We run advertising and visitor guidance in shopping halls, hotel lobbies and exhibitions, where fixed screens are passed by.
We need a mobile robot that carries a see-through OLED screen among visitors and shows advertisements on it.

1. The screen is a 55-inch transparent OLED with touch, upright in portrait. Its active area is 688 x 1207 mm, it takes 24 V and 150 W, and its driver films leave one long edge. Nothing opaque may stand behind the picture, which starts no higher than 650 mm above the floor.
2. It drives itself through clear doorways 800 mm wide and 2,000 mm high, and turns round on the spot in a 1.2 m corridor.
3. Ready to run, it weighs at most 125 kg.
4. It travels at 1.0 m/s on the level. It climbs and holds on 1:12 ramps, including the change of slope at both ends.
5. It runs 6 hours on a normal mixed programme, and recharges within 8 hours at a dock or by a plug.
6. On a level floor, a 50 N sideways push anywhere on the screen up to 1.4 m high lifts no wheel.
7. An emergency stop works without software and halts it from 1.0 m/s within 0.5 m on the level. Loss of power also stops it. Staff can then push it by hand.
8. It notices people, low objects, things at screen height and downward steps.
9. It works indoors at 0 to 40 °C, with no cable visible outside.
10. Battery and electronics can be reached with the screen in place.
11. We need 200 a year. The maker is a sheet-metal and welding shop: small dedicated tools are acceptable, tools for large body panels are not. Two people assemble it without a crane.

---

## What the brief fixes

The hard case is a tall pane on a narrow, moving base. The pieces add up to 121 kg. With about 2 kg of leads and paint, I design for 123 kg, or 1,207 N.

- **Ramp:** 1:12 asks 1,207 x 0.083 = 100 N. With 2 % rolling resistance, that makes about 124 N.
- **Push:** 50 N at 1.4 m, taken 20 mm in from the screen's free edge.
- **Energy:** a mean of 150 W for 6 hours is 900 Wh.

## Holding a pane that must stay clear

| Option | Result |
|---|---|
| Frame on all four sides | Stiff, but puts opaque bars round the whole picture |
| Clamp along the bottom edge | The push bends the 5 mm carrier glass over 692 mm: 50 x 855 / 2,883 = 15 N/mm². The driver boards still need a housing up the long edge |
| One column on the long edge | The push bends the glass over 1,222 mm: 50 x 697 / 5,092 = 7 N/mm². The column also houses the boards |

I take the column, 63 mm wide and 90 mm deep, at the rear end. The glass stress assumes an evenly spread load, so the local peak needs a test.

The push twists the column by 50 x 0.70 = 35 N m. A closed aluminium chamber turns about 0.003 rad between its fixing and the push, or 2 mm at the free edge. The same section slit open would turn about 17 times as far.

The column is screwed to a 45 x 20 mm steel upright, welded to a 12 mm foot plate. At the upright's first screw holes, push and screen weight give 52 N m / 2.12 cm³ + 85 N m / 5.16 cm³ = 41 N/mm². At 20 mm thick, S235 yields at 225.

The carrier glass reaches 36 mm into the column, between bonded rubber pads. A full-length bar with ten M5 screws clamps it.

## Wheels that keep their grip at a ramp

| Option | Result |
|---|---|
| Driven wheels at the rear, casters ahead | Turning about an axle at x = -286 sweeps a 1.43 m circle: too wide |
| Driven wheels in the middle, fixed | At a ramp's foot the casters lift them 11.4 mm off the floor |
| Driven wheels in the middle, sprung | Sweeps a 0.97 m circle and keeps contact |

Each 152 mm hub motor sits on a trailing arm, with 17 mm of drop and 14 mm of rise. Both cover the 11.4 mm at a ramp's foot and crest.

The spring gives 144 N at 230 mm from the pivot, and the wheel is at 180 mm. With about 46 N of unsprung weight, each wheel carries 230 N. At the ramp's foot 183 N remains, so climbing asks a grip of 62 / 183 = 0.34. Because the arm trails, driving presses the wheel down further.

The four casters are fixed rigidly and keep 747 N, which steadies the screen.

| Per driven wheel | Needed | Available |
|---|---|---|
| Climbing 1:12 | 124 x 0.076 / 2 = 4.7 N m | 6 N m rated, 15 peak |
| Holding on 1:12 | 100 x 0.076 / 2 = 3.8 N m | 6 N m spring-applied brake |
| Speed at 1 m/s | 126 rpm | direct drive, no reducer |

The motor turns on two 6003 bearings. The arm turns on two flanged bronze bushes and a 12 mm shoulder screw.

## Stopping, and pushing it afterwards

The stop button has two contacts. One opens the motor contactor's coil circuit, the other the driver's enable line. Springs apply the brakes when either goes.

The brakes give 2 x 6 / 0.076 = 158 N, so the robot stops in 123 / (2 x 158) = 0.39 m. Braking unloads a trailing wheel from 230 to 192 N, so this asks a grip of 79 / 192 = 0.41.

Down a 1:12 ramp only 158 - 100 = 58 N is left to slow it, and from 1.0 m/s it would run 123 / (2 x 58) = 1.06 m. The navigation computer must therefore keep it to 0.5 m/s on every ramp, which has to be marked in its map; this limit is still to be written. That makes 1.06 x 0.5² = 0.27 m, or 0.37 m with brakes a tenth weaker.

A knob in the back panel pulls two Bowden cables that release the brakes, with or without power.

## Seeing from shin to screen

A lidar on the deck would miss low objects. It hangs instead in an open slot round the front of the body, between 134 and 200 mm above the floor. The slot's convex back wall leaves it 269 of its 270 degrees.

One depth camera looks 15 degrees down. A second looks 40 degrees up and covers the glass's height from 0.5 m ahead. Two ultrasonic sensors look back. Four floor sensors watch the rear and sides for steps and feet.

## A body without panel tools

At 200 a year, laser cutting and folding suit the large pieces. Extrusion dies and one small lens mould are the main dedicated tools.

| Pieces | Material | Process and what it asks |
|---|---|---|
| Frame plates, channels, ribs | S235, 6 and 8 mm | Laser, bend, weld; damper and foot holes finished after welding |
| Posts | S235 tube, 40 x 40 x 3 | Sawn square |
| Arms, pivot blocks | 6061-T6 | Milled, bores reamed |
| Shell, deck, band | DC01, 1.5 mm | Laser, bend or roll; constant thickness, 2 mm inner bends |
| Column, cover, clamp bar | 6063-T6 | Extruded, sawn, drilled; constant section |
| Equipment shelf | 5052, 4 mm | Laser, clinched nuts and standoffs |
| Corner lamp lenses | Opal PC | Moulded; tapered screw wells |
| Stop and release cups | Acetal | Turned, then milled and broached |
| Glass pads | EPDM | Cut from sheet |

Bought: screen, hub motors with brakes, dampers, casters, battery, driver, converters, computers, sensors and switches.

## Power, leads and air

The battery is LiFePO4, 38.4 V and 25 Ah: 960 Wh. A 24 V, 10 A converter feeds the screen, and a 12 V one feeds computers, lamps and fan.

Column leads run down under its cover to one socket on the foot. Motor leads have slack for the arms and are held by clips. The leads to the back panel have service loops.

Air enters through 12,100 mm² of slots in the slot's ceiling and crosses the shelf. A fan blows it down behind a bulkhead, which keeps warm exhaust from the inlet.

## Building and opening it

1. Weld and coat the frame; fit casters, arms, dampers and motors.
2. Fit the driver, floor sensors and battery tray, and lower the shell over them.
3. Fit the back panel, loaded shelf, lenses, sensors, side and front bands.
4. Strap in the battery.
5. Build screen and column lying down. Two people lift this unit, about 35 kg by estimate, onto two dowels; six M8 screws hold it. The rear band follows.
6. Slide the deck onto four studs and lock it with two screws.

The deck comes off forward under the glass and uncovers the boards and fuses. The battery has a handle on each side of the pane, so it can be lifted clear of the shelf and carried out forward under the glass. Motors come out from below, but arms and dampers need the shell off.

## Verdict against the brief

| Need | Verdict |
|---|---|
| 1. Screen | Met: glass in view from 545 mm up, so the picture starts at most 545 + 1,222 - 1,207 = 560 mm up, against 650; nothing opaque behind the picture |
| 2. Doorway, turning | 578 mm wide over the stop button, 1,775 high, 0.97 m circle; width and circle stay open until feet and edge are drawn |
| 3. Mass | 123 kg, which leaves only 125 - 123 = 2 kg for feet, edge, safety-rated scanner, added sensors and any larger battery; if they weigh more, the frame must lose as much; to be weighed |
| 4. Speed, ramps | Torque and wheel travel met; grip of 0.34 to be tested |
| 5. Running, charging | 960 / 150 = 6.4 h with a new battery, with the mean draw to be tested; a 6 % loss of capacity uses up the margin, so unless the draw proves lower, the battery must grow within the mass limit; charging about 5.5 h at 5 A, to be tested |
| 6. Push of 50 N | To be tested: both casters of one side lift at 747 x 0.191 / 1.4 = 102 N, with their trail swung inward, but an uneven load front to rear lifts one of them sooner. With the push shared evenly, each caster must carry over 50 x 1.4 / (4 x 0.191) = 92 N; their loads have to be worked out first |
| 7. Stop | 0.39 m after the brakes grip, to be tested; that leaves 0.11 m, so contactor, driver and brakes together may take 0.11 s, and their delays have to be added up; release by hand provided |
| 8. Sensing | Covered ahead by layout; to be tested among people. Behind and beside it no driving sensor looks at screen height, nor at the floor beside the front corners: sensors for both must be added |
| 9. Climate, cables | No outside cables; cooling at 40 °C to be tested |
| 10. Access | Met for the battery and the boards; changing the motor driver, which lies under the shelf, takes more dismantling. With the battery out, an angled hex key reaches its screws 54 mm behind the edge of the shelf's window, and its 176 x 90 mm pass the window's 244 x 240 |
| 11. Volume, maker | Met for tools: none for a large panel. Two people can lift the screen unit at about 35 kg; a trial build must show the rest without a crane |

These weak spots remain, and two of them need a change:

- A push of a fifth of the weight, 241 N at 1.5 m, would overturn a body this narrow. Fixed feet at its corners must widen the support to at least 0.2 x 1.5 = 0.30 m from the centre of gravity on every side, and further by what the lean before they touch and the upward push of the sprung wheels take, which has to be worked out. They stand up to 149 mm ahead of the front casters' contact, so a ramp's foot asks a gap above 149 / 12 = 12.4 mm head-on, and more at a slant.
- With a white picture while cruising, 250 W empties the battery in 3.8 hours.
- There is no bumper. Reversing and turning on the spot rely on the floor sensors, at 0.1 m/s at the outermost corner and at most 2 x 5 / 0.076 = 132 N. A pressure-sensitive edge round the skirt and the new feet must open the driver's enable line. At 0.3 m/s down a ramp it would have to yield 1.06 x 0.3² = 0.095 m. At 0.1 m/s it is only 1.06 x 0.1² = 0.011 m, plus the way run before the brakes grip. Ahead at 1.0 m/s no edge can yield the 0.39 m needed, and the lidar acts only through software: a safety-rated scanner must open the enable line too.

## Still too easy to push over

The model that follows has no feet, edge, safety-rated scanner or added sensors yet, and all of them hold up its release. The edge runs round the feet, so their reach has to be worked out first. Feet and edge add width and weight, and the feet stand low, so doorway, turning circle, ramps and the 125 kg must be checked again, the last on a scale. The doorway comes first: on each side it leaves 400 - 300 = 100 mm for the feet's further reach, the edge and free passage.

design.py (build123d, millimetres) builds the pieces and their assembly, and ends with product, the parts list, where each made piece names the folder of its shop programs. Its other words: bodies: what moves as one, the first standing still; joins: how the copies of a body hold; joints: a tree, each at 0 in the pose drawn; stops: copies that meet at the end of a range; loops: pins that close a linkage; couples: gears, screws, belts and cables; rolls: how it runs on the floor; springs: their two ends; cables: drawn only; order: each copy with the way it comes from, and how far; show: about six seconds of the product at work; along: threaded on before the wire is fixed; yearly: how many are made in a year; spec: the ratings, loads, sizes and flows of such a product; drives: what moves each axis. Part 1 of 4:

FILE: design.py
"""Mobile transparent OLED advertising robot, 55 inch. +x is forward, the screen faces -y."""

import math

from build123d import *


# ---- Body
LENGTH, WIDTH, HEIGHT, CORNER_R = 770, 572, 1775, 55
END, SIDE = LENGTH / 2, WIDTH / 2
CORNER_X, CORNER_Y = END - CORNER_R, SIDE - CORNER_R
SKIN, SKIN_R = 1.5, 2  # cover sheet and its inner bend radius
SKIRT_Z, SHELL_TOP = 65, 296
SLOT_X, LIP_Z, PLATEAU_Z, PLATEAU_HALF, CEILING_Z = 55, 95, 134, 175, 200
NOSE_R, NOSE_HALF = 190, 152  # the slot's convex back wall
NOSE_ANGLE = math.asin((SIDE - SKIN - NOSE_HALF) / (NOSE_R - SKIN))
NOSE_CENTRE = SLOT_X - (NOSE_R - SKIN) * math.cos(NOSE_ANGLE)
DECK_Z, EAVE_Z, DECK_TOP, DECK_HALF = 334, 365, 405, 220
BAND_Z, BAND_LEAN = 297, 8
BAND_H = DECK_Z - BAND_Z
BAND_ANGLE = math.atan2(BAND_LEAN, BAND_H)
LENS_FOOT, LENS_HEAD, LENS_H, LENS_WALL = 67, 55, 36.5, 2.5  # each leg of a corner lens, below and above
LENS_INNER_R, WELL_ALONG, WELL_OUT, WELL_D, WELL_FLOOR = 21, 35, 32, 12, 3
STOP_X, STOP_Z, STOP_HEAD_D, STOP_HEAD_H, STOP_TRAVEL = -194, 196, 32, 21, 4  # the head stands proud of the cup's rim through all its travel
CUP_RIM_D, CUP_RIM_T, CUP_D, CUP_BORE, CUP_DEPTH, CUP_FLOOR, CUP_MOUTH = 74, 1.5, 68, 60, 15, 3, 4
CUP_PITCH, CUP_RELIEF, CUP_RELIEF_D, CUP_FLAT, CUP_NUT_D, CUP_NUT_H, CUP_NUT_PIN_DEPTH = 1.5, 3.15, 65.6, 32.5, 79, 10, 3
PANEL_THREAD, PANEL_HOLE, PANEL_KEY_W, PANEL_KEY_SPAN = 22, 22.3, 3.2, 24.1  # IEC 60947-5-1 mounting hole with its key recess
PANEL_KEY_TO = PANEL_KEY_SPAN - PANEL_HOLE / 2
CLEAR = {3: 3.4, 4: 4.5, 5: 5.5, 6: 6.6, 8: 9}  # ISO 273 medium
PITCH = {3: 0.5, 4: 0.7, 5: 0.8, 6: 1, 8: 1.25, 10: 1.5}
CLINCH_HOLE, STANDOFF_HOLE, STANDOFF_H, BOARD_T, WASHER_T = 5.4, 4.2, 8, 1.6, 0.5
SIDES = (-1, 1)
CORNERS = [(1, 1), (-1, 1), (-1, -1), (1, -1)]

# ---- Wheels
WHEEL_X, WHEEL_Y, WHEEL_D, WHEEL_W, RIM_D = -32, 235, 152, 45, 116
AXLE_Z, AXLE_D, AXLE_FLAT, AXLE_END = WHEEL_D / 2, 17, 7, 86
BRAKE_D, BRAKE_BACK, BRAKE_DISC = 84, -54, (-30, -26)
LEVER_AT, LEVER_R, LEVER_W, LEVER_T, LEVER_HUB, LEVER_SWING = -39, 60, 8, 4, (15, 28), 15  # the brake's hand release
ABUTMENT, BOWDEN_D, BOWDEN_PITCH = (31, 37), 4, 7
CASTER_XS, CASTER_D, CASTER_CORE_D, CASTER_W, TRAIL = (-286, 261), 88, 52, 28, 25
CASTER_Y = 216  # as far out as a wheel can swivel inside the skirt
CASTER_H, CASTER_PLATE_T, CASTER_HOLES, CASTER_RIM, CASTER_WELL_D, CASTER_WELL_MOUTH = 101, 3, (80, 40), 7, 136, 60
CASTERS = [(x, s * CASTER_Y) for x in CASTER_XS for s in SIDES]

# ---- Suspension: trailing arms, so that driving loads the wheels and braking doesn't lift the body
ARM_Y, ARM_T, ARM_L, DAMPER_L, DROOP, BUMP = 165, 29.6, 180, 230, 5.5, 4.5  # the wheel drops 17 and rises 14; the foot of a 1:12 ramp asks 11.4
PIVOT_X, PIVOT_Z, PIVOT_D, PIVOT_GAP, BUSH_D, BUSH_L, BUSH_FLANGE = WHEEL_X + ARM_L, 86, 12, 34, 16, 12, 2
AXLE_DROP = PIVOT_Z - AXLE_Z
CLAMP_GAP, CLAMP_L, CLAMP_T, CLAMP_HOLES, CLAMP_DEPTH = 0.5, 48, 12, (30, 14), 15
ARM_HALF = AXLE_DROP + AXLE_FLAT - CLAMP_GAP
DAMPER_X, DAMPER_TOP, DAMPER_PIN_D, DAMPER_GAP, DAMPER_D, DAMPER_PITCH = PIVOT_X - DAMPER_L, 262, 8, 14, 24, 1.5
DAMPER_EYES, DAMPER_BODY, DAMPER_GUIDE, ROD_L, PISTON_H = DAMPER_TOP - PIVOT_Z, 100, 16, 128, 8
STROKE_OUT, STROKE_IN = (DAMPER_L * math.sin(math.radians(angle)) for angle in (DROOP, BUMP))
SPRING_SEAT, SPRING_WIRE, SPRING_D, SPRING_COILS, SPRING_FITTED, SPRING_FREE = 25, 3.2, 36, 12, 110, 167  # 230 N on each drive wheel; the casters keep the rest, which steadies the screen
RING_D, RING_H, RING_PIN_D, RING_PIN_DEPTH = 42, 7, 3, 5
FORK_X, FORK_W, FORK_H, FORK_ROOF, FORK_LEAD, FORK_TAP_DEPTH = (-40, 20), 60, 39, 6, 1, 16  # the pivot block, about the pivot
FORK_SCREWS, FORK_DOWELS = ([(x, s * (FORK_W + PIVOT_GAP) / 4) for x in xs for s in SIDES] for xs in ((-32, 12), (-17,)))
FORK_DOWEL_D, FORK_DOWEL_L, FORK_DOWEL_IN = 6, 16, 10
FORK_DOWEL_SEAT, FORK_DOWEL_SLIP = FORK_DOWEL_D - 0.03, FORK_DOWEL_D + 0.2
PIVOT_SCREWS, PIVOT_DOWELS = ([(PIVOT_X + x, s * ARM_Y + y) for s in SIDES for x, y in points] for points in (FORK_SCREWS, FORK_DOWELS))

# ---- Frame
BASE_Z, BASE_T, BASE_GAP, TOP_T, LUG_T, TAB_W, TAB_H = 68, 6, 3.5, 8, 8, 20, 5
BASE_TOP = BASE_Z + BASE_T
FORK_SOLE = BASE_TOP - PIVOT_Z
BASE_WINDOWS = [(-286, (130, 140)), (-71, (160, 140)), (261, (130, 140))]  # under the channels and the battery
ARM_OPENING = ((-105, 18), (120, 213))
CHANNEL_W, CHANNEL_L, CHANNEL_R = 160, 2 * (CASTER_Y + CASTER_RIM) + CASTER_HOLES[1], 8
CHANNEL_TOP = CASTER_H + BASE_T
SHELF_T = 4
SHELF_Z = BAND_Z - SHELF_T
TOP_Z = SHELF_Z - TOP_T
POST, POST_WALL, POST_R, REAR_POST, FRONT_POST, RIB = 40, 3, 6, (-335, 95), (70, 120), 50
TOP_OUTLINE = [(-378, 130), (-300, 130), (-240, 190), (92, 190)]
HATCH_X, HATCH_HALF, ACCESS_D = (-255, 49), 125, 12
FLOOR_RIB_Y, FLOOR_RIB_X = 112, FRONT_POST[0] + POST / 2
SHELF_BOLTS = [(x, s * y) for x, y in ((-225, 168), (70, 32)) for s in SIDES]
SHELL_LUG_T, SHELL_LUG_W, SHELL_LUG_L, SHELL_LUG_HOLE = 4, 24, 22, 12.5
LOW_LUGS, HIGH_LUGS = ([(x, s * (SIDE - SKIN - SHELL_LUG_HOLE)) for x in xs for s in SIDES] for xs in ((-190, 63, 316), (-316, 316)))

# ---- Lower level
BRACKET_T, BRACKET_R = 2, 2.5
BATTERY_X, BATTERY, MAT_T, MAT_SQUEEZE = -71, (190, 230, 130), 6, 2
HANDLE, HANDLE_BAR, HANDLE_Y = (110, 48), 12, 98  # room for a hand
STRAP_Y, STRAP_W, STRAP_HOLE_X, STRAP_END = 60, 30, 109, 117
BATTERY_Z = BASE_TOP + BRACKET_T + MAT_T - MAT_SQUEEZE
STRAP_BOLTS = [(BATTERY_X + a * STRAP_HOLE_X, b * STRAP_Y) for a, b in CORNERS]
DRIVER_X, DRIVER_EARS, EAR_T = -245, 82, 2
MOTOR_LEAD_D, MOTOR_LEAD_Y, CLIP_X, CLIP_REACH, CLIP_T = 6, 126, -228, 11, 1
CLIP_SCREWS = [(CLIP_X, s * (MOTOR_LEAD_Y - CLIP_REACH)) for s in SIDES]
SPEAKERS, SPEAKER_EARS, GRILLE_PITCH, GRILLE_D = [(200, s * 150) for s in SIDES], 42, 7, 4
INLETS, INLET_SLOT, INLET_PITCH, INLET_SLOTS = [(305, s * 150) for s in SIDES], (90, 4), 8, 17
BULKHEAD_X, BULKHEAD_FLANGE, BULKHEAD_GAP, BULKHEAD_SEAL = 130, 16, 4, (10, 6)  # the shelf squeezes the foam by a third
FLANK_SENSOR, REAR_SENSOR, REAR_SENSOR_TURN = (-163, 150), (-335, 132), 30  # under the bottom plate; the rear ones look back and that far outward
SENSOR, SENSOR_EARS, SENSOR_DIP, SENSOR_PLUG, SENSOR_HOLE = (24, 26, 14), 20, 25, (14, 12), 16
FLOOR_SENSORS = [(x, s * y, s * heading) for (x, y), heading in ((FLANK_SENSOR, 90), (REAR_SENSOR, 180 - REAR_SENSOR_TURN)) for s in SIDES]
SENSOR_SCREWS = [(x - s * SENSOR_EARS * math.sin(math.radians(heading)), y + s * SENSOR_EARS * math.cos(math.radians(heading))) for x, y, heading in FLOOR_SENSORS for s in SIDES]
LIDAR_X, LIDAR_W, LIDAR_TOP, LIDAR_TIP, LIDAR_HOLES = 336, 60, 216, 137, 44
HANGER_HALF, HANGER_BOLTS = 56, [(x, s * 69) for x in (316, 346) for s in SIDES]
EYE_X, EYE_Z, EYE_TILT, EYE_HOLES, WINDOW, WINDOW_Z, WINDOW_T = 352, 261, 15, 45, (104, 32), 253, 2
UPPER_EYE_X, UPPER_EYE_Z, UPPER_EYE_TILT, UPPER_WINDOW, UPPER_WINDOW_Z = 353, 336, 40, (104, 44), 371  # this camera watches the height of the screen
PANE, EYE_FLANGE_HALF, EYE_FLANGE_UP, UPPER_BRACKET_X = (116, 56), 32, 11, (308, 362)

# ---- Back panel, as (y, z) from its middle
BACK_Z, BACK, BACK_OPENING = 180, (360, 190), (320, 150)
BACK_SCREWS = [(s * 170, z) for s in SIDES for z in (-80, 0, 80)]
OUTLETS, OUTLET_SLOT, OUTLET_PITCH, OUTLET_SLOTS = [(s * 91, -40) for s in SIDES], (44, 3.5), 6, 9
HARNESS_AT, HARNESS_HOLES, HARNESS_H, SIDE_SOCKET = (-52, 35), 38, 30, 19.5
SWITCH_AT, SOCKET_AT, ANTENNA_AT, SONARS = (135, 35), (90, 35), (-135, 35), [(s * 135, -45) for s in SIDES]
RELEASE_AT, RELEASE_TRAVEL, RELEASE_L, RELEASE_STEM, RELEASE_SLIDER, KNOB_D, KNOB_T = (15, 33), 16, 50, 8, (13, 6), 30, 7  # the pull knob that lifts both brakes
BLOCK_Z, BLOCK, BLOCK_T, BLOCK_HOLES, BLOCK_R = -40, (124, 62), 10, 106, 6
CONTACT, CONTACT_T, CONTACT_SINK, CONTACT_PITCH, CONTACT_HOLES, CONTACT_GAP = (80, 14), 6, 2, 30, 50, 5
CONTACT_SCREWS, TERMINAL_T, TERMINAL_L = [(a * CONTACT_HOLES / 2, BLOCK_Z + b * CONTACT_PITCH / 2) for a, b in CORNERS], 0.8, 15
STUDS, STUD_SLEEVE, STUD_HOLE, TERMINAL_TURN = [(0, BLOCK_Z + s * CONTACT_PITCH / 2) for s in SIDES], (8, 10), 8.5, 30  # the sleeve carries the current through the block, and stands 2 proud of it
PROUD = 4  # of the power switch, the release knob and the antenna

# ---- Equipment shelf: place, size and hole pattern of each unit
TALL_STANDOFF_H = 14  # the boards stand 10 over the shelf, their longest pins 6.5
BOARD_Z, LAMP_Z = SHELF_Z + TALL_STANDOFF_H, SHELF_Z + STANDOFF_H
POWER_AT, POWER, POWER_HOLES = (-114, 178), (140, 100), (128, 88)
POWER_SUPPORTS = [(-44, -3), (44, 17), (10, -31)]  # with the corners, a screw within 25 of every plug and fuse
CONTROL_AT, CONTROL, CONTROL_HOLES = (-150, -178), (120, 90), (110, 80)
DISPLAY_AT, DISPLAY, DISPLAY_HOLES = (45, -178), (160, 100), (150, 90)  # 55 free behind it and 65 ahead, for plugs and their cables' bends
MEDIA_AT, MEDIA, MEDIA_HOLES = (263, -155), (146, 102), (136, 92)
# Plugs as width, height and length of the shell, then of the grip: HDMI type A, USB type A, RJ45
HDMI, USB, RJ45 = ((14, 4.5, 9), (20, 10.5, 30)), ((12, 4.5, 9), (16, 8, 30)), ((11.7, 8, 12), (14, 12, 24))
HDMI_H, USB_H, RJ45_H, PANEL_PORT_H = 7, 16, 13, 8  # of the sockets
PLUG_GRIP = 0.04
DISPLAY_HDMI_YS, DISPLAY_VIDEO_Y, DISPLAY_24V_Y, DISPLAY_SUPPLY = (-20, 24), 22, -14, (20, 38)
MEDIA_HDMI_Y, MEDIA_USB_Y, USB_PITCH, MEDIA_RJ45_X, MEDIA_SUPPLY, MEDIA_SOUND = -10, 22, (18, 8.5), -35, (-10, 38), (45, 30)
LAMP, LAMP_HOLES, LAMP_OUT = (60, 22), 50, 12
BIG_CONVERTER_AT, BIG_CONVERTER_EARS = (190, 150), 87
SMALL_CONVERTER_AT, SMALL_CONVERTER_EARS = (20, 178), 57
SMALL_CONVERTER_SCREWS = [(SMALL_CONVERTER_AT[0] + s * SMALL_CONVERTER_EARS, SMALL_CONVERTER_AT[1]) for s in SIDES]
COMPUTER_AT, COMPUTER_EARS = (190, 10), 62
FUSE_AT, CONTACTOR_AT, SWITCHGEAR_EARS = (-232, 212), (-238, 32), 27
SWITCHGEAR_SCREWS = [(FUSE_AT[0] + s * SWITCHGEAR_EARS, FUSE_AT[1]) for s in SIDES] + [(CONTACTOR_AT[0], CONTACTOR_AT[1] + s * SWITCHGEAR_EARS) for s in SIDES]
FAN_AT, FAN, FAN_BORE, FAN_T, FAN_HOLES = (-315, 172), 60, 57, 25, 50
GROMMETS, GROMMET_HOLE = [(-230, 95), (-230, -95), (268, -74)], 40
SADDLES, SADDLE_W, SADDLE_H = [(-256, -135), (75, 0)], 22, 22
BATTERY_WINDOW, SENSOR_NOTCH_X, BAND_NOTCH_HALF = (240, 244), 296, 91
LID_X, LID_HALF = (-205, 61), 126
LID_REAR_SCREWS, LID_FRONT_SCREWS = ([(x, s * 80) for s in SIDES] for x in (LID_X[0] + 6, LID_X[1] - 6))
SIDE_BAND_SCREWS, END_BAND_SCREW = [(x, SIDE - 41) for x in (-200, 0, 200)], (END - 19, 135)
STUD_X, STUD_Y, STUD_D, KEYHOLE_SLIDE = 200, SIDE - 21, 6.4, 12
TAB_Y, TAB_SCREW_UP, DECK_RIB_XS = 100, 18, (-130, 130)
POWER_PLUGS = {"battery": (-58, 22), "drive": (-58, 0), "panel": (-57, -22), "charge": (0, -37), "screen": (58, 22), "logic": (58, 0), "link": (30, -42)}
CONTROL_PLUGS = {"supply": (53, 18), "computer": (53, 0), "front lamps": (53, -18), "link": (30, 38), "rear lamps": (8, 38), "fan": (-10, 38), "battery": (-30, 38),
                 "driver": (-53, 19), "contactor": (-53, 2), "stop": (-53, -16), "sonars": (-30, -38), "floor": (-33, 28)}
POWER_FUSES, FUSE_PEG = {"drive": (-28, 8), "screen": (28, 28), "logic": (28, 6), "charge": (-8, -22)}, 2.4
LAMP_PLUGS = [(s * 9, -6) for s in SIDES]

# ---- Column and screen; the column's pieces have their origin on its middle line
COLUMN_W, COLUMN_DEPTH, COLUMN_R, CAP_T = 63, 90, 3, 4
COLUMN_X, COLUMN_L = -END + COLUMN_W / 2, HEIGHT - CAP_T - DECK_Z
REAR, FORE = -COLUMN_W / 2, COLUMN_W / 2
LAND_Y, LAND_T, COLUMN_WALL, COVER_T, LIP_T, LIP_Y = 7, 10, 5, 2, 5, -12
GLASS_Z, GLASS_H, GLASS_W = 545, 1222, 692
CARRIER_T, OLED_T, TOUCH_T, COVER_GLASS_T = 5, 2, 0.6, 4  # the 11.6 stack
CARRIER_IN, OLED_IN, COVER_IN, PAD_T, PAD_GAP, PAD_W, PAD_X = 36, 10, 6, 1.5, 1.45, 20, 6.5
CARRIER_Y = LAND_Y - PAD_GAP
GLASS_FACE_Y = CARRIER_Y - CARRIER_T - OLED_T - TOUCH_T - COVER_GLASS_T
COVER_LIP_Y, SEAL = -9, (5, 4)  # the cover's lip bears on foam, 3 clear of the glass
JAW_Y = CARRIER_Y - CARRIER_T - PAD_GAP
BAR_X, BAR_Y, BAR_SCREW_X, BAR_Z = (-23, 17.5), -8, -14.5, GLASS_Z + 1
HEEL_W, HEEL_H, JAW_X = 4, 1.5, -6.5
BAR_L = GLASS_H - 2
BAR_SCREW_ZS = [580 + 128 * k for k in range(10)]
EDGE_PAD_ZS = (650, 1660)  # the glass is pushed home against these pads
LENS_X, LENS_SPAN, LENS_Z, LENS_HOLE = 6.5, 20, 984, 9
MIC_X, MIC_ZS, MIC_HOLE = -24, [1602 + 5 * k for k in (-1.5, -0.5, 0.5, 1.5)], 2
SOURCE_ZS, SOURCE_L, SOURCE_T, SOURCE_HOLES, SPACER_H = (580, 1172), 560, 2.5, (80, 260, 374, 434), 10
SOURCE_HOLE_D, SPACER_WASHER = 6.2, (10, 1)  # the source boards float 1.6 each way, so that their film leads place them
SPACER_ZS = [z + h for z in SOURCE_ZS for h in SOURCE_HOLES]
UPPER_Y = BAR_Y - SOURCE_T - SPACER_H
COVER_SCREW_Y, COVER_SCREW_ZS, CAP_SCREW_XS, CAP_SCREW_DEPTH = -3, [430 + 320 * k for k in range(5)], (-20, 20), 10
FOOT_X, FOOT_HALF, FOOT_T, FOOT_DOWEL_D, FOOT_DOWEL_L = (-376, -270), 87, 12, 8, 20
DOWEL_SEAT, DOWEL_SLIP = FOOT_DOWEL_D - 0.03, FOOT_DOWEL_D + 0.2
FOOT_BOLTS = [(x, s * 72) for x in (-364, -303, -281) for s in SIDES]  # a straight driver passes the column
FOOT_DOWELS = [(-281, s * 35) for s in SIDES]
COUPLER_AT, COUPLER, COUPLER_EARS = (-304, -30), (28, 36, 25), 24
COUPLER_SCREWS = [(COUPLER_AT[0], COUPLER_AT[1] + s * COUPLER_EARS) for s in SIDES]
UPRIGHT, UPRIGHT_X, UPRIGHT_Z, SHOE, SHOE_T = (45, 20), 4, SHELF_Z + FOOT_T, (30, 6), 2
UPRIGHT_L = GLASS_Z - SHOE_T - UPRIGHT_Z
UPRIGHT_BOLTS = [(UPRIGHT_X + s * 11.5, z) for z in (360, 440, 520) for s in SIDES]

X, Y, Z = Vector(1, 0, 0), Vector(0, 1, 0), Vector(0, 0, 1)
CUT = Mode.SUBTRACT
ON_BASE = (Align.CENTER, Align.CENTER, Align.MIN)


# ---------------------------------------------------------------- features that many pieces share
def grid(size, middle=(0, 0)):
    """The four corners of a hole pattern."""
    return [(middle[0] + a * size[0] / 2, middle[1] + b * size[1] / 2) for a, b in CORNERS]


def facing(point, way, x_dir=None):
    """A place whose z axis points that way."""
    return Location(Plane(point, x_dir=x_dir, z_dir=way))


def block(x, y, z, mode=Mode.ADD):
    """A box between the given faces."""
    with Locations((sum(x) / 2, sum(y) / 2, sum(z) / 2)):
        Box(abs(x[1] - x[0]), abs(y[1] - y[0]), abs(z[1] - z[0]), mode=mode)


def rounds(points, way, d, length, mode=Mode.ADD):
    """A boss or a hole from each point."""
    with Locations(*[facing(p, way) for p in points]):
        Cylinder(d / 2, length, align=ON_BASE, mode=mode)


def holes(points, d):
    """Round holes in the open sketch."""
    with Locations(*points):
        Circle(d / 2, mode=CUT)


def opening(x, y, r):
    """A rounded window between the given edges, in the open sketch."""
    with Locations((sum(x) / 2, sum(y) / 2)):
        RectangleRounded(abs(x[1] - x[0]), abs(y[1] - y[0]), r, mode=CUT)


def spanner_holes(d, high, depth):
    """Four blind holes round a ring, for a pin spanner."""
    for way in (X, Y, -X, -Y):
        with Locations(facing(way * (d / 2 - depth) + Z * (high / 2), -way)):
            Cylinder(RING_PIN_D / 2, depth, align=(Align.CENTER, Align.CENTER, Align.MAX), mode=CUT)
            Cone(RING_PIN_D / 2, 0, 0.3 * RING_PIN_D, align=ON_BASE, mode=CUT)


def outline(points):
    """A flat face with these corners."""
    return Face(Wire.make_polygon([(*p, 0) for p in points]))


def turned(points):
    """A body of revolution about z from its half section (r, z)."""
    revolve(Plane.XZ * outline(points), Axis.Z)


def folded(points, t, r):
    """The section of a folded sheet: one face runs through the points, the metal lies to their left, r is the inner radius."""
    points = [Vector(*p) for p in points]
    ways = [(b - a).normalized() for a, b in zip(points, points[1:])]
    lefts = [Z.cross(w) for w in ways]
    edges = [Edge.make_line(points[k], points[k] + lefts[k] * t) for k in (0, -1)]
    for off in (0, t):
        last = points[0] + lefts[0] * off
        for k in range(1, len(ways)):
            turn = math.atan2(ways[k - 1].cross(ways[k]).Z, ways[k - 1].dot(ways[k]))
            out = r + t if turn > 0 else -r
            centre = points[k] - ways[k - 1] * abs(out * math.tan(turn / 2)) + lefts[k - 1] * out
            arc = [centre + n * (off - out) for n in (lefts[k - 1], (lefts[k - 1] + lefts[k]).normalized(), lefts[k])]
            edges += [Edge.make_line(last, arc[0]), Edge.make_three_point_arc(*arc)]
            last = arc[2]
        edges.append(Edge.make_line(last, points[-1] + lefts[-1] * off))
    return Face(Wire(edges))


def both_halves(half):
    """An outline from +y to -y, from its +y half."""
    return half + [(-y, z) for y, z in half[::-1]]


def body_plan(inset=0):
    """The body's outline seen from above."""
    with BuildSketch() as plan:
        RectangleRounded(LENGTH - 2 * inset, WIDTH - 2 * inset, CORNER_R - inset)
    return plan.sketch


def nose_plan(r):
    """What lies behind the slot's back wall."""
    with BuildSketch() as plan:
        with Locations((NOSE_CENTRE, 0)):
            SlotCenterToCenter(2 * NOSE_HALF, 2 * r, rotation=90)
        with Locations((NOSE_CENTRE - END, 0)):
            Rectangle(2 * END, 2 * WIDTH)
    return plan.sketch


def round_roof_corners(eave, rise, half, ends):
    """Trims a roof's slopes to the body's corners, square to the sheet."""
    slope = math.atan2(rise, SIDE - half)
    for a in ends:
        for b in SIDES:
            face = Plane((a * CORNER_X, b * CORNER_Y, eave + CORNER_R * math.tan(slope)), x_dir=(b, 0, 0), z_dir=(0, b * math.sin(slope), math.cos(slope)))
            with BuildSketch(face) as corner:
                with Locations((a * b * CORNER_R, CORNER_R)):
                    Rectangle(2 * CORNER_R, 2 * CORNER_R)
                Ellipse(CORNER_R, CORNER_R / math.cos(slope), mode=CUT)
            extrude(corner.sketch, amount=2 * SKIN, both=True, mode=CUT)


def trim_under_roof(eave, rise, half):
    """Cuts the wall at the +x end down to the underside of a roof, square to the sheet round both corners."""
    slope, top = math.atan2(rise, SIDE - half), eave + rise + 10
    under = lambda y: eave + (SIDE - y) * math.tan(slope) - SKIN / math.cos(slope)
    for b in SIDES:
        sections = []
        for turn in (math.radians(a) for a in range(0, 91, 10)):
            z = under(CORNER_Y + CORNER_R * math.cos(turn) - SKIN * math.sin(slope) * math.cos(turn) ** 2)
            sections.append(Wire.make_polygon([(CORNER_X + r * math.sin(turn), b * (CORNER_Y + r * math.cos(turn)), h)
                                               for r, h in ((CORNER_R - 5, z), (CORNER_R + 5, z), (CORNER_R + 5, top), (CORNER_R - 5, top))]))
        add(Solid.make_loft(sections), mode=CUT)
    ridge = half - SKIN * math.tan(slope / 2)
    with BuildSketch(Plane.YZ.offset(END)) as gable:
        Polygon(*both_halves([(CORNER_Y, top), (CORNER_Y, under(CORNER_Y)), (ridge, under(ridge))])[::-1], align=None)
        fillet([v for v in gable.vertices() if abs(v.X) < CORNER_Y - 1], SKIN_R)
    extrude(gable.sketch, amount=5, both=True, mode=CUT)


# ---------------------------------------------------------------- welded frame
def make_bottom_plate():
    with BuildPart() as plate:
        with BuildSketch() as plan:
            add(body_plan(BASE_GAP))
            holes(CASTERS, CASTER_WELL_D)
            with Locations(*[(x, s * SIDE) for x in CASTER_XS for s in SIDES]):
                Rectangle(CASTER_WELL_MOUTH, CASTER_WELL_MOUTH, mode=CUT)
            for s in SIDES:
                with Locations((WHEEL_X, s * WHEEL_Y)):
                    RectangleRounded(WHEEL_D + 12, WHEEL_W + 12, 6, mode=CUT)
                opening(ARM_OPENING[0], [s * y for y in ARM_OPENING[1]], 6)  # the arm, the brake and the motor's lead dip through
                opening((WHEEL_X, PIVOT_X + FORK_X[1]), [s * ARM_Y + b * PIVOT_GAP / 2 for b in SIDES], 6)
            for x, size in BASE_WINDOWS:
                with Locations((x, 0)):
                    RectangleRounded(*size, 20, mode=CUT)
            holes(PIVOT_SCREWS, CLEAR[6])
            holes(PIVOT_DOWELS, FORK_DOWEL_SLIP)
            holes(LOW_LUGS, CLEAR[4])
            holes(STRAP_BOLTS, 5)
            holes([(x, y) for x, y, _ in FLOOR_SENSORS], SENSOR_HOLE)
            holes(SENSOR_SCREWS, 4)
        extrude(amount=BASE_T)
    return plate.part


CHANNEL_SCREWS = [(x - CASTER_XS[0], y) for x, y in CLIP_SCREWS + [(DRIVER_X, s * DRIVER_EARS) for s in SIDES]]  # empty in the front channel


def make_caster_channel():
    out, high = CHANNEL_W / 2 + BASE_T, CHANNEL_TOP - BASE_TOP
    with BuildPart() as channel:
        extrude(Plane.XZ * folded(both_halves([(out, 0), (out, high)]), BASE_T, CHANNEL_R), amount=CHANNEL_L / 2, both=True)
        with BuildSketch(Plane.XY.offset(high)):
            with Locations(*[p for s in SIDES for p in grid(CASTER_HOLES, (0, s * CASTER_Y))]):
                Circle(6 / 2)
            with Locations(*CHANNEL_SCREWS):
                Circle(4 / 2)
            with Locations(*[(REAR_SENSOR[0] - CASTER_XS[0], s * REAR_SENSOR[1]) for s in SIDES]):  # for the rear floor sensors' leads
                Circle(SENSOR_HOLE / 2)
        extrude(amount=-BASE_T, mode=CUT)
    return channel.part


def post(length):
    with BuildPart() as tube:
        with BuildSketch():
            RectangleRounded(POST, POST, POST_R)
            RectangleRounded(POST - 2 * POST_WALL, POST - 2 * POST_WALL, POST_R - POST_WALL, mode=CUT)
        extrude(amount=length)
    return tube.part


def make_rear_post():
    return post(TOP_Z - CHANNEL_TOP)


def make_front_post():
    return post(TOP_Z - BASE_TOP)


def make_top_plate():
    with BuildPart() as plate:
        with BuildSketch() as plan:
            Polygon(*[(x, -y) for x, y in TOP_OUTLINE], *TOP_OUTLINE[::-1], align=None)
            fillet(plan.vertices(), 10)
            with Locations((sum(HATCH_X) / 2, 0)):
                RectangleRounded(HATCH_X[1] - HATCH_X[0], 2 * HATCH_HALF, 15, mode=CUT)
            with Locations(*[(DAMPER_X, a * ARM_Y + b * (DAMPER_GAP + LUG_T) / 2) for a, b in CORNERS]):  # for the damper lugs' tabs
                Rectangle(TAB_W + 0.3, LUG_T + 0.3, mode=CUT)
            holes([(x, s * y) for x, y in (REAR_POST, FRONT_POST) for s in SIDES], 10)  # vents of the posts
            holes(FOOT_BOLTS, 8)
            holes(SMALL_CONVERTER_SCREWS, ACCESS_D)  # for two nuts under the shelf
            holes(LID_FRONT_SCREWS, 4)
            holes(FOOT_DOWELS, DOWEL_SEAT)
            holes(SHELF_BOLTS, 6)
        extrude(amount=TOP_T)
    return plate.part


def make_corner_rib():
    with BuildPart() as rib:
        with BuildSketch():
            Polygon((8, 0), (RIB, 0), (RIB, 6), (6, RIB), (0, RIB), (0, 8), align=None)
        extrude(amount=BASE_T / 2, both=True)
    return rib.part


def make_floor_rib():
    """Carries the front casters' load from their channel to a front post."""
    length, high = CASTER_XS[1] - CHANNEL_W / 2 - BASE_T - FLOOR_RIB_X, CHANNEL_TOP - BASE_TOP
    with BuildPart() as rib:
        with BuildSketch():
            Polygon((6, 0), (length - 6, 0), (length, 6), (length, high - CHANNEL_R - BASE_T), (0, high), (0, 6), align=None)
        extrude(amount=BASE_T / 2, both=True)
    return rib.part


def make_damper_lug():
    """An eye about the origin, with a tab for the plate's slot; the bolt enters at +z."""
    reach, r = TOP_Z - DAMPER_TOP, 15
    with BuildPart() as eye:
        with BuildSketch():
            Circle(r)
            Rectangle(2 * r, reach, align=(Align.CENTER, Align.MAX))
            with Locations((0, -reach)):
                Rectangle(TAB_W, 2 * TAB_H)
        extrude(amount=LUG_T / 2, both=True)
        with Locations((0, 0, LUG_T / 2)):
            CounterSinkHole(DAMPER_PIN_D / 2, DAMPER_PIN_D / 2 + 0.5, counter_sink_angle=90)
    return eye.part


# ---------------------------------------------------------------- suspension
def make_pivot_block():
    """A fork that stands astride the arm; its origin is on the pivot."""
    with BuildPart() as fork:
        with BuildSketch(Plane.XY.offset(FORK_SOLE)):
            with Locations((sum(FORK_X) / 2, 0)):
                RectangleRounded(FORK_X[1] - FORK_X[0], FORK_W, 3)
        extrude(amount=FORK_H)
        block(FORK_X, (-PIVOT_GAP / 2, PIVOT_GAP / 2), (FORK_SOLE, FORK_SOLE + FORK_H - FORK_ROOF), CUT)
        chamfer([e for e in fork.edges().group_by(Axis.Z)[0] if abs(abs(e.center().Y) - PIVOT_GAP / 2) < 0.01], FORK_LEAD)
        with Locations(facing((0, FORK_W / 2, 0), Y)):
            CounterSinkHole(PIVOT_D / 2, PIVOT_D / 2 + 0.5, counter_sink_angle=90)
        rounds([(*p, FORK_SOLE) for p in FORK_SCREWS], Z, 6, FORK_TAP_DEPTH, CUT)
        rounds([(*p, FORK_SOLE) for p in FORK_SCREWS], Z, 6 - PITCH[6], FORK_TAP_DEPTH + 3, CUT)
        rounds([(*p, FORK_SOLE) for p in FORK_DOWELS], Z, FORK_DOWEL_SEAT, FORK_DOWEL_IN + 1, CUT)
        rounds([(*p, FORK_SOLE) for p in FORK_DOWELS], Z, FORK_DOWEL_D - 0.2, FORK_DOWEL_IN + 3, CUT)
    return fork.part


def arm_profile():
    """The swing arm seen from the side, about its pivot."""
    with BuildSketch() as side:
        with Locations((DAMPER_L / 2, 0)):
            SlotCenterToCenter(DAMPER_L, 2 * ARM_HALF)
        with Locations((ARM_L, -AXLE_DROP - AXLE_D / 2)):
            SlotCenterToCenter(AXLE_D, AXLE_D, rotation=90, mode=CUT)
    return side.sketch


def make_swing_arm():
    with BuildPart() as arm:
        extrude(Plane.XZ * arm_profile(), amount=ARM_T / 2, both=True)
        with BuildSketch():
            with Locations((DAMPER_L + ARM_HALF, 0)):
                SlotOverall(4 * ARM_HALF, DAMPER_GAP)
        extrude(amount=ARM_HALF, both=True, mode=CUT)
        for x, d in ((0, BUSH_D), (DAMPER_L, DAMPER_PIN_D)):
            rounds([(x, -ARM_T / 2, 0)], Y, d, ARM_T, CUT)
        chamfer([e for e in arm.edges().filter_by(GeomType.CIRCLE) if abs(e.radius - BUSH_D / 2) < 0.01], 0.5)
        rounds([(*p, -ARM_HALF) for p in grid(CLAMP_HOLES, (ARM_L, 0))], Z, 6, CLAMP_DEPTH, CUT)
        rounds([(*p, -ARM_HALF) for p in grid(CLAMP_HOLES, (ARM_L, 0))], Z, 6 - PITCH[6], CLAMP_DEPTH + 3, CUT)
    return arm.part


def make_axle_cap():
    with BuildPart() as cap:
        with BuildSketch():
            RectangleRounded(CLAMP_L, ARM_T, 4)
            holes(grid(CLAMP_HOLES), CLEAR[6])
        extrude(amount=CLAMP_T)
    return cap.part


def make_pivot_bush():
    with BuildPart() as bush:
        turned([(PIVOT_D / 2 + 0.01, -BUSH_L), (BUSH_D / 2 - 0.5, -BUSH_L), (BUSH_D / 2 + 0.02, 1 - BUSH_L), (BUSH_D / 2 + 0.02, 0), (11, 0), (11, BUSH_FLANGE - 0.5), (10.5, BUSH_FLANGE),
                (PIVOT_D / 2 + 0.5, BUSH_FLANGE), (PIVOT_D / 2 + 0.01, BUSH_FLANGE - 0.5)])
    return bush.part


def make_spring():
    with BuildPart() as spring:
        with BuildSketch():
            Circle(SPRING_D / 2)
            Circle(SPRING_D / 2 - SPRING_WIRE, mode=CUT)
        extrude(amount=SPRING_FITTED)
    return spring.part


def make_preload_ring():
    with BuildPart() as ring:
        with BuildSketch():
            Circle(RING_D / 2)
            Circle(DAMPER_D / 2, mode=CUT)  # M24 x 1.5
        extrude(amount=RING_H)
        chamfer(ring.edges().filter_by(GeomType.CIRCLE).sort_by(SortBy.RADIUS)[-2:], 0.5)
        spanner_holes(RING_D, RING_H, RING_PIN_DEPTH)
    return ring.part


def damper_eye():
    with BuildPart(mode=Mode.PRIVATE) as eye:
        Cylinder(9, DAMPER_GAP - 1, rotation=(90, 0, 0))
        chamfer(eye.edges().filter_by(GeomType.CIRCLE), 0.5)
    add(eye.part)
    rounds([(0, -DAMPER_GAP, 0)], Y, DAMPER_PIN_D + 0.03, 2 * DAMPER_GAP, CUT)


def make_damper_body():
    r, guide = DAMPER_D / 2, DAMPER_GUIDE - DAMPER_BODY
    with BuildPart() as body:
        turned([(0, -6), (6, -6), (6, -17), (r - 1, -17), (r, -18), (r, -DAMPER_BODY), (4.03, -DAMPER_BODY), (4.03, guide), (9.6, guide), (9.6, -25), (0, -25)])
        damper_eye()
    return body.part


def make_damper_rod():
    with BuildPart() as rod:
        turned([(0, 6), (6, 6), (6, SPRING_SEAT - 4), (20, SPRING_SEAT - 4), (20, SPRING_SEAT), (13.5, SPRING_SEAT), (13.5, SPRING_SEAT + 3), (4, SPRING_SEAT + 3),
                (4, ROD_L - PISTON_H), (9.5, ROD_L - PISTON_H), (9.5, ROD_L), (0, ROD_L)])
        damper_eye()
    return rod.part


def make_bump_rubber():
    top = DAMPER_EYES - DAMPER_BODY - STROKE_IN
    with BuildPart() as rubber:
        turned([(4, SPRING_SEAT + 3), (11, SPRING_SEAT + 3), (11, top - 12), (8, top), (4, top)])
    return rubber.part


def make_rebound_rubber():
    """Lies under the piston and meets the rod's guide at full droop."""
    return sleeve(17, 8, (DAMPER_EYES - DAMPER_BODY + DAMPER_GUIDE + STROKE_OUT, ROD_L - PISTON_H))


# ---------------------------------------------------------------- hub motor, about its axis z, which points outboard
BEARING_ZS, STACK = (-21, 8), (-14, 10)


def make_hub_axle():
    shoulder = ARM_Y + ARM_T / 2 - WHEEL_Y
    with BuildPart() as axle:
        r = AXLE_D / 2
        turned([(4, -AXLE_END), (r - 0.5, -AXLE_END), (r, 0.5 - AXLE_END), (r, shoulder), (11, shoulder), (11, -24), (r, -24), (r, 17.5), (0, 17.5), (0, -8), (4, -8)])
        block((AXLE_FLAT, r), (-r, r), (-AXLE_END, shoulder), CUT)
    return axle.part


def stator_teeth():
    with BuildSketch() as teeth:
        with PolarLocations(43, 27):
            Rectangle(15, 5)
        Circle(50.5, mode=Mode.INTERSECT)
    return teeth.sketch


def make_hub_stator():
    with BuildPart() as stator:
        turned([(AXLE_D / 2, -6), (15, -6), (15, -3), (33, -3), (33, STACK[0]), (38, STACK[0]), (38, STACK[1]), (33, STACK[1]), (33, 1), (15, 1), (15, 4), (AXLE_D / 2, 4)])
        extrude(Plane.XY.offset(STACK[0]) * stator_teeth(), amount=STACK[1] - STACK[0])
    return stator.part


def make_hub_winding():
    with BuildPart() as winding:
        turned([(39, STACK[0] - 3), (48, STACK[0] - 3), (48, STACK[1] + 3), (39, STACK[1] + 3)])
        extrude(Plane.XY.offset(STACK[0]) * stator_teeth(), amount=STACK[1] - STACK[0], mode=CUT)
    return winding.part


def make_hub_encoder():
    with BuildPart() as encoder:
        turned([(AXLE_D / 2, -7.6), (30, -7.6), (30, -6), (AXLE_D / 2, -6)])
        with Locations((0, 0, -8.2)):
            with PolarLocations(24, 3):
                Box(5, 5, 1.2)
    return encoder.part


def make_hub_magnets():
    with BuildPart() as magnets:
        with BuildSketch(Plane.XY.offset(STACK[0])):
            Circle(54)
            Circle(51, mode=CUT)
            with PolarLocations(51, 30):
                Rectangle(4, 1, mode=CUT)
        extrude(amount=STACK[1] - STACK[0])
    return magnets.part


def make_hub_rotor():
    r = RIM_D / 2
    with BuildPart() as rotor:
        turned([(0, 18.5), (15, 18.5), (15, 18), (17.5, 18), (17.5, 8), (22, 8), (22, 15), (54, 15), (54, -19), (r, -19), (r, 21.5), (50, 21.5), (47, 18), (42, 18), (38, 21), (20, 21), (18, 22.5), (0, 22.5)])
    return rotor.part


def make_hub_cover():
    with BuildPart() as cover:
        turned([(9, -23), (22, -23), (23, -22), (RIM_D / 2, -22), (RIM_D / 2, -19), (22, -19), (22, -11), (17.5, -11), (17.5, -21), (15, -21), (15, -21.5), (9, -21.5)])
    return cover.part


def lever_plan(turns, play=0):
    """The release lever's ramp ring, with its arm at each of the given turns from upright."""
    with BuildSketch() as plan:
        for turn in turns:
            with Locations(Location((0, 0), 180 + turn)):
                Rectangle(LEVER_R + LEVER_W / 2, LEVER_W, align=(Align.MIN, Align.CENTER))
        Circle(LEVER_HUB[1] + play)
        Circle(LEVER_HUB[0] - play, mode=CUT)
    return plan.sketch


def make_hub_brake():
    r, (back, front) = BRAKE_D / 2, BRAKE_DISC
    with BuildPart() as brake:
        turned([(11, BRAKE_BACK), (r - 1, BRAKE_BACK), (r, BRAKE_BACK + 1), (r, -23.5), (17, -23.5), (17, front + 0.1), (r - 3, front + 0.1), (r - 3, back - 0.1), (11, back - 0.1)])
        for s in SIDES:  # an abutment for the cable's sheath on each side, so that one motor serves left and right
            block((-LEVER_R - 6, -15), [s * y for y in ABUTMENT], (LEVER_AT - 5, LEVER_AT + 5))
        rounds([(-LEVER_R, -r, LEVER_AT)], Y, BOWDEN_D + 0.4, BRAKE_D, CUT)
        slot = lever_plan([LEVER_SWING * k / 2 for k in range(-2, 3)], 0.05)
        extrude(Plane.XY.offset(LEVER_AT) * slot, amount=LEVER_T / 2 + 0.05, both=True, mode=CUT)
    return brake.part


def make_hub_brake_lever():
    """Turned either way, its ball ramp draws the armature off the disc and opens a switch; the brake's springs bring it back."""
    with BuildPart() as lever:
        extrude(Plane.XY.offset(LEVER_AT) * lever_plan([0]), amount=LEVER_T / 2, both=True)
    return lever.part


def make_hub_brake_disc():
    r, (back, front) = BRAKE_D / 2 - 4, BRAKE_DISC
    with BuildPart() as disc:
        turned([(11.5, back), (r, back), (r, front), (16, front), (16, -23), (11.5, -23)])
    return disc.part


def make_hub_bearing_inner():
    with BuildPart() as ring:  # 6003-2RS
        turned([(8.5, 0), (11.4, 0), (11.4, 10), (8.5, 10)])
    return ring.part


def make_hub_bearing_outer():
    with BuildPart() as ring:  # 6003-2RS
        turned([(11.45, 0.3), (14.6, 0.3), (14.6, 0), (17.5, 0), (17.5, 10), (14.6, 10), (14.6, 9.7), (11.45, 9.7)])
    return ring.part


def tread(bore, d, width, r):
    with BuildPart() as ring:
        turned([(bore / 2, -width / 2), (d / 2, -width / 2), (d / 2, width / 2), (bore / 2, width / 2)])
        fillet(ring.edges().filter_by(GeomType.CIRCLE).sort_by(SortBy.RADIUS)[-2:], r)
    return ring.part


def make_tyre():
    return tread(RIM_D, WHEEL_D, WHEEL_W, 7)


# ---------------------------------------------------------------- caster; plate and fork about the swivel axis, z = 0 on the mounting face
def make_caster_plate():
    with BuildPart() as plate:
        with BuildSketch():
            RectangleRounded(CASTER_HOLES[0] + 2 * CASTER_RIM, CASTER_HOLES[1] + 2 * CASTER_RIM, 6)
            holes(grid(CASTER_HOLES), CLEAR[6])
        extrude(amount=-CASTER_PLATE_T)
        turned([(0, -CASTER_PLATE_T), (26, -CASTER_PLATE_T), (26, -7), (6, -7), (6, -11.1), (11, -11.1), (11, -13), (0, -13)])
    return plate.part


def make_caster_fork():
    axle, gap = CASTER_D / 2 - CASTER_H, CASTER_W / 2 + 1.5
    with BuildPart() as fork:
        with BuildSketch(Plane.XZ):
            Polygon((-20, -8), (-20, -16), (TRAIL - 7, axle - 4), (TRAIL + 8, axle), (TRAIL + 6, -22), (20, -8), align=None)
            with Locations((TRAIL, axle)):
                Circle(8.5)
        extrude(amount=gap + 3, both=True)
        block((-CASTER_D, CASTER_D), (-gap, gap), (-CASTER_H, 0), CUT)
        turned([(6.05, -7), (28, -7), (28, -11), (6.05, -11)])
        rounds([(TRAIL, -gap - 4, axle)], Y, 8, 2 * gap + 8)
        rounds([(TRAIL, y, axle) for y in (-gap, CASTER_W / 2 + 0.1)], Y, 12, 1.4)
    return fork.part


def make_caster_core():
    r, w = CASTER_CORE_D / 2, CASTER_W / 2
    with BuildPart() as core:
        half = [(4.03, w), (12, w), (14, w - 4), (r - 5, w - 4), (r - 3, w), (r, w)]
        turned(half + [(a, -z) for a, z in half[::-1]])
    return core.part


def make_caster_tread():
    return tread(CASTER_CORE_D, CASTER_D, CASTER_W, 5)


# ---------------------------------------------------------------- lower level
def make_battery_tray():
    half = BATTERY[1] / 2 + 0.5 + BRACKET_T
    with BuildPart() as tray:
        extrude(Plane.YZ * folded([(-half, 28), (-half, 0), (half, 0), (half, 28)], BRACKET_T, BRACKET_R), amount=STRAP_END, both=True)
        fillet(tray.edges().filter_by(Axis.Y).group_by(Axis.Z)[-1], 5)
        rounds([(*p, 0) for p in grid((2 * STRAP_HOLE_X, 2 * STRAP_Y))], Z, CLEAR[5], BRACKET_T, CUT)
    return tray.part


def make_battery_mat():
    with BuildPart() as mat:
        with BuildSketch():
            RectangleRounded(BATTERY[0] - 10, BATTERY[1] - 10, 8)
        extrude(amount=MAT_T)
    return mat.part


def make_battery_strap():
    half, high = BATTERY[0] / 2 + 0.5, BATTERY[2] + MAT_T - MAT_SQUEEZE + BRACKET_T
    with BuildPart() as strap:
        extrude(Plane.XZ * folded(both_halves([(STRAP_END, BRACKET_T), (half + BRACKET_T, BRACKET_T), (half + BRACKET_T, high)]), BRACKET_T, BRACKET_R), amount=STRAP_W / 2, both=True)
        rounds([(s * STRAP_HOLE_X, 0, 0) for s in SIDES], Z, CLEAR[5], BRACKET_T, CUT)
    return strap.part


def make_battery():
    plugs, top = -BATTERY[0] / 2 + 15, BATTERY[2]
    with BuildPart() as battery:
        Box(*BATTERY, align=ON_BASE)
        fillet(battery.edges(), 4)
        block((plugs, plugs + 30), (-18, 18), (top, top + 16))  # keyed 50 A plug
        block((plugs, plugs + 20), (22, 40), (top, top + 16))  # charge port
        block((plugs, plugs + 16), (-40, -22), (top, top + 16))  # key input and CAN
        with BuildSketch(*[Plane.XZ.offset(s * HANDLE_Y) for s in SIDES]):  # a handle on each side of the glass
            with Locations((0, top)):
                RectangleRounded(HANDLE[0] + 2 * HANDLE_BAR, 2 * (HANDLE[1] + HANDLE_BAR), 6 + HANDLE_BAR)
                RectangleRounded(HANDLE[0], 2 * HANDLE[1], 6, mode=CUT)
        extrude(amount=8, both=True)
    return battery.part


def ears(way, reach, width):
    """A unit's base plate, with a screw hole at each end."""
    with BuildSketch() as base:
        RectangleRounded(2 * reach + 12, width, 3, rotation=90 * (way == Y))
        holes([way * (s * reach) for s in SIDES], CLEAR[4])
    extrude(base.sketch, amount=EAR_T)


def finned_case(length, width, high, count):
    block((-length / 2, length / 2), (-width / 2, width / 2), (EAR_T, high))
    with Locations((0, 0, high)):
        with GridLocations(1, width / (count + 1), 1, count):
            Box(length, width / (count + 1) * 0.6, 12, mode=CUT)

def make_motor_driver():
    with BuildPart() as driver:
        ears(Y, DRIVER_EARS, 30)
        block((-45, 45), (-75, 75), (0, EAR_T))
        finned_case(90, 150, 34, 13)
        for s in SIDES:  # phase, encoder and brake plugs
            block((-42, -16), (s * 75, s * 83), (4, 18))
        block((22, 42), (-50, 50), (28, 42))  # supply, CAN and enable plugs
    return driver.part


def make_floor_sensor():
    """Hangs from the bottom plate, +z down, and looks along +x and downward; its sockets reach up through the plate."""
    (length, width, high), dip = SENSOR, math.radians(SENSOR_DIP)
    setback = (high - EAR_T) * math.tan(dip)
    with BuildPart() as sensor:
        ears(Y, SENSOR_EARS, 12)
        side = outline([(-length / 2, 0), (length / 2, 0), (length / 2, EAR_T), (length / 2 - setback, high), (-length / 2, high)])
        extrude(Plane.XZ * side, amount=width / 2, both=True)
        rounds([((length - setback) / 2, 0, (high + EAR_T) / 2)], Vector(-math.cos(dip), 0, -math.sin(dip)), 9, 0.5, CUT)  # window
        rounds([(0, 0, 0)], -Z, *SENSOR_PLUG)
    return sensor.part


def make_cable_clip():
    """A P-clip about its screw; the cable runs along x."""
    r = MOTOR_LEAD_D / 2
    with BuildPart() as clip:
        with BuildSketch(Plane.YZ):
            with Locations((CLIP_REACH / 2 - 2.5, CLIP_T)):
                Rectangle(CLIP_REACH + 5, 2 * CLIP_T)
            with Locations((CLIP_REACH, r + CLIP_T)):
                Circle(r + CLIP_T)
                Circle(r, mode=CUT)
        extrude(amount=5, both=True)
        rounds([(0, 0, 0)], Z, CLEAR[4], 2 * CLIP_T, CUT)
    return clip.part


def make_contactor():
    with BuildPart() as contactor:
        ears(X, SWITCHGEAR_EARS, 24)
        rounds([(0, 0, EAR_T)], Z, 40, 48)
        rounds([(s * 10, 0, 50) for s in SIDES], Z, 9, 8)
        block((-6, 6), (-18, -10), (50, 56))  # plug of coil and mirror contact
    return contactor.part


def make_main_fuse():
    with BuildPart() as fuse:
        ears(X, SWITCHGEAR_EARS, 24)
        block((-21, 21), (-12, 12), (EAR_T, 18))
        block((-7, 7), (-6, 6), (18, 26))
        rounds([(s * 15, 0, 18) for s in SIDES], Z, 9, 10)
    return fuse.part


# ---------------------------------------------------------------- shell; its outer wall has z = 0 at the skirt's edge
def cup_hole(at):
    """The hole for a cup; its flat keeps the cup from turning"""
    with BuildSketch() as hole:
        Circle(CUP_D / 2 + 0.2)
        with Locations((0, CUP_FLAT + 0.2)):
            Rectangle(CUP_D, CUP_D, align=(Align.CENTER, Align.MIN), mode=CUT)
    return Pos(*at) * hole.sketch


def make_shell_wall():
    lip, rise = LIP_Z - SKIRT_Z, PLATEAU_Z - LIP_Z
    back, lip_top = BACK_Z - SKIRT_Z, lip - SKIN * math.cos(math.atan2(rise, SIDE - PLATEAU_HALF))
    with BuildPart() as wall:
        extrude(body_plan() - body_plan(SKIN), amount=SHELL_TOP - SKIRT_Z)
        block((SLOT_X, LENGTH), (-WIDTH, WIDTH), (lip + rise + 5, CEILING_Z - SKIRT_Z), CUT)
        block((SLOT_X, CORNER_X), (-WIDTH, WIDTH), (lip_top, CEILING_Z - SKIRT_Z), CUT)
        trim_under_roof(lip, rise, PLATEAU_HALF)
        with BuildSketch(Plane.XZ.offset(SIDE)):
            add(cup_hole((STOP_X, STOP_Z - SKIRT_Z)))
        extrude(amount=-SKIN, mode=CUT)
        with BuildSketch(Plane.YZ.offset(END)):  # depth camera
            with Locations((0, WINDOW_Z - SKIRT_Z)):
                RectangleRounded(*WINDOW, 8)
        extrude(amount=-SKIN, mode=CUT)
        with BuildSketch(Plane.YZ.offset(-END)):  # service opening
            with Locations((0, back)):
                RectangleRounded(*BACK_OPENING, 8)
                with Locations(*BACK_SCREWS):
                    Circle(CLINCH_HOLE / 2)
        extrude(amount=SKIN, mode=CUT)
    return wall.part


def make_slot_floor():
    rise = PLATEAU_Z - LIP_Z
    with BuildPart() as floor:
        extrude(Plane.YZ * folded(both_halves([(SIDE, 0), (PLATEAU_HALF, rise)]), SKIN, SKIN_R), amount=END, dir=X)
        round_roof_corners(0, rise, PLATEAU_HALF, [1])
        extrude(nose_plan(NOSE_R), amount=2 * rise, both=True, mode=CUT)
    return floor.part


def nose_sector(angle):
    """What lies ahead of the centres of the slot's back wall, that far round its ends."""
    edge = (NOSE_CENTRE + WIDTH * math.cos(angle), NOSE_HALF + WIDTH * math.sin(angle))
    return outline([(NOSE_CENTRE, -NOSE_HALF), (edge[0], -edge[1]), edge, (NOSE_CENTRE, NOSE_HALF)])


def make_slot_wall():
    with BuildPart() as wall:
        with BuildSketch():
            add(nose_plan(NOSE_R))
            add(nose_plan(NOSE_R - SKIN), mode=CUT)
            add(nose_sector(NOSE_ANGLE), mode=Mode.INTERSECT)
        extrude(amount=CEILING_Z - LIP_Z + 1)
        extrude(nose_sector(math.radians(15)), amount=BASE_TOP + FORK_H + 5 - LIP_Z, mode=CUT)  # over the floor ribs and the pivot blocks
    return wall.part


def make_slot_ceiling():
    grille = [(GRILLE_PITCH * (i + j / 2), GRILLE_PITCH * j * math.sin(math.pi / 3)) for i in range(-3, 4) for j in range(-3, 4) if abs(i + j) <= 3]
    with BuildPart() as ceiling:
        with BuildSketch():
            add(body_plan(SKIN + 0.2))
            add(nose_plan(NOSE_R - SKIN), mode=CUT)
            with Locations((LIDAR_X, 0)):
                RectangleRounded(LIDAR_W + 4, LIDAR_W + 4, 8, mode=CUT)
            with Locations(*SPEAKERS):
                holes(grille, GRILLE_D)
                holes([(s * SPEAKER_EARS, 0) for s in SIDES], STANDOFF_HOLE)
            with Locations(*INLETS):  # cooling air
                with GridLocations(1, INLET_PITCH, 1, INLET_SLOTS):
                    SlotOverall(*INLET_SLOT, mode=CUT)
        extrude(amount=SKIN)
    return ceiling.part


def make_bulkhead():
    """Stands on the slot's ceiling and parts the fresh air ahead of it from the fan's exhaust behind it"""
    high = SHELF_Z - BULKHEAD_GAP - CEILING_Z - 2 * SKIN
    with BuildPart() as wall:
        extrude(Plane.XZ * folded([(-BULKHEAD_FLANGE, 0), (0, 0), (0, high), (BULKHEAD_FLANGE, high)], SKIN, SKIN_R), amount=SIDE - SKIN - 0.2, both=True)
    return wall.part


def make_bulkhead_seal():
    return flat_strip(BULKHEAD_SEAL[0], WIDTH - 2 * (SKIN + 1), BULKHEAD_SEAL[1])


def make_shell_lug():
    with BuildPart() as tab:
        with BuildSketch() as plan:
            with Locations((0, SHELL_LUG_HOLE - SHELL_LUG_L / 2)):
                Rectangle(SHELL_LUG_W, SHELL_LUG_L)
            fillet(plan.vertices().group_by(Axis.Y)[0], 6)
            Circle(4 / 2, mode=CUT)
        extrude(amount=SHELL_LUG_T)
    return tab.part


def make_camera_window():
    with BuildPart() as pane:
        with BuildSketch():
            RectangleRounded(*PANE, 6)
        extrude(amount=WINDOW_T)
    return pane.part


def make_speaker():
    with BuildPart() as speaker:
        with BuildSketch():
            RectangleRounded(70, 70, 8)
        extrude(amount=34)
        with Locations((0, 0, 0)):
            Cone(27, 10, 10, align=ON_BASE, mode=CUT)
        with BuildSketch(Plane.XY.offset(STANDOFF_H - SKIN)):
            SlotCenterToCenter(2 * SPEAKER_EARS, 12)
            Rectangle(60, 20, mode=CUT)
            holes([(s * SPEAKER_EARS, 0) for s in SIDES], CLEAR[3])
        extrude(amount=BOARD_T)
        block((-6, 6), (-4, 4), (34, 40))  # plug
    return speaker.part


def make_stop_cup():
    r, bottom = CUP_D / 2, -CUP_DEPTH - CUP_FLOOR
    with BuildPart() as cup:
        turned([(PANEL_HOLE / 2, bottom), (r - 1, bottom), (r, bottom + 1), (r, -SKIN - CUP_RELIEF), (CUP_RELIEF_D / 2, -SKIN - CUP_RELIEF), (CUP_RELIEF_D / 2, -SKIN), (r, -SKIN), (r, 0),
                (CUP_RIM_D / 2, 0), (CUP_RIM_D / 2, CUP_RIM_T - 0.5), (CUP_RIM_D / 2 - 0.5, CUP_RIM_T), (CUP_BORE / 2 + CUP_MOUTH, CUP_RIM_T), (CUP_BORE / 2, CUP_RIM_T - CUP_MOUTH),
                (CUP_BORE / 2, -CUP_DEPTH), (PANEL_HOLE / 2, -CUP_DEPTH)])
        block((CUP_FLAT, CUP_D), (-r, r), (bottom, 0), CUT)
        block((0, PANEL_KEY_TO), (-PANEL_KEY_W / 2, PANEL_KEY_W / 2), (bottom, -CUP_DEPTH), CUT)
    return cup.part


def make_cup_nut():
    with BuildPart() as nut:
        with BuildSketch():
            Circle(CUP_NUT_D / 2)
            Circle(CUP_D / 2, mode=CUT)  # M68 x 1.5
        extrude(amount=CUP_NUT_H)
        chamfer(nut.edges().filter_by(GeomType.CIRCLE).sort_by(SortBy.RADIUS)[-2:], 0.5)
        spanner_holes(CUP_NUT_D, CUP_NUT_H, CUP_NUT_PIN_DEPTH)
    return nut.part


# Panel devices: z = 0 on the face that they are mounted in, +z outward, the key at +x
def panel_key():
    block((10, PANEL_KEY_TO - 0.2), (0.1 - PANEL_KEY_W / 2, PANEL_KEY_W / 2 - 0.1), (0.1 - SKIN, 0))
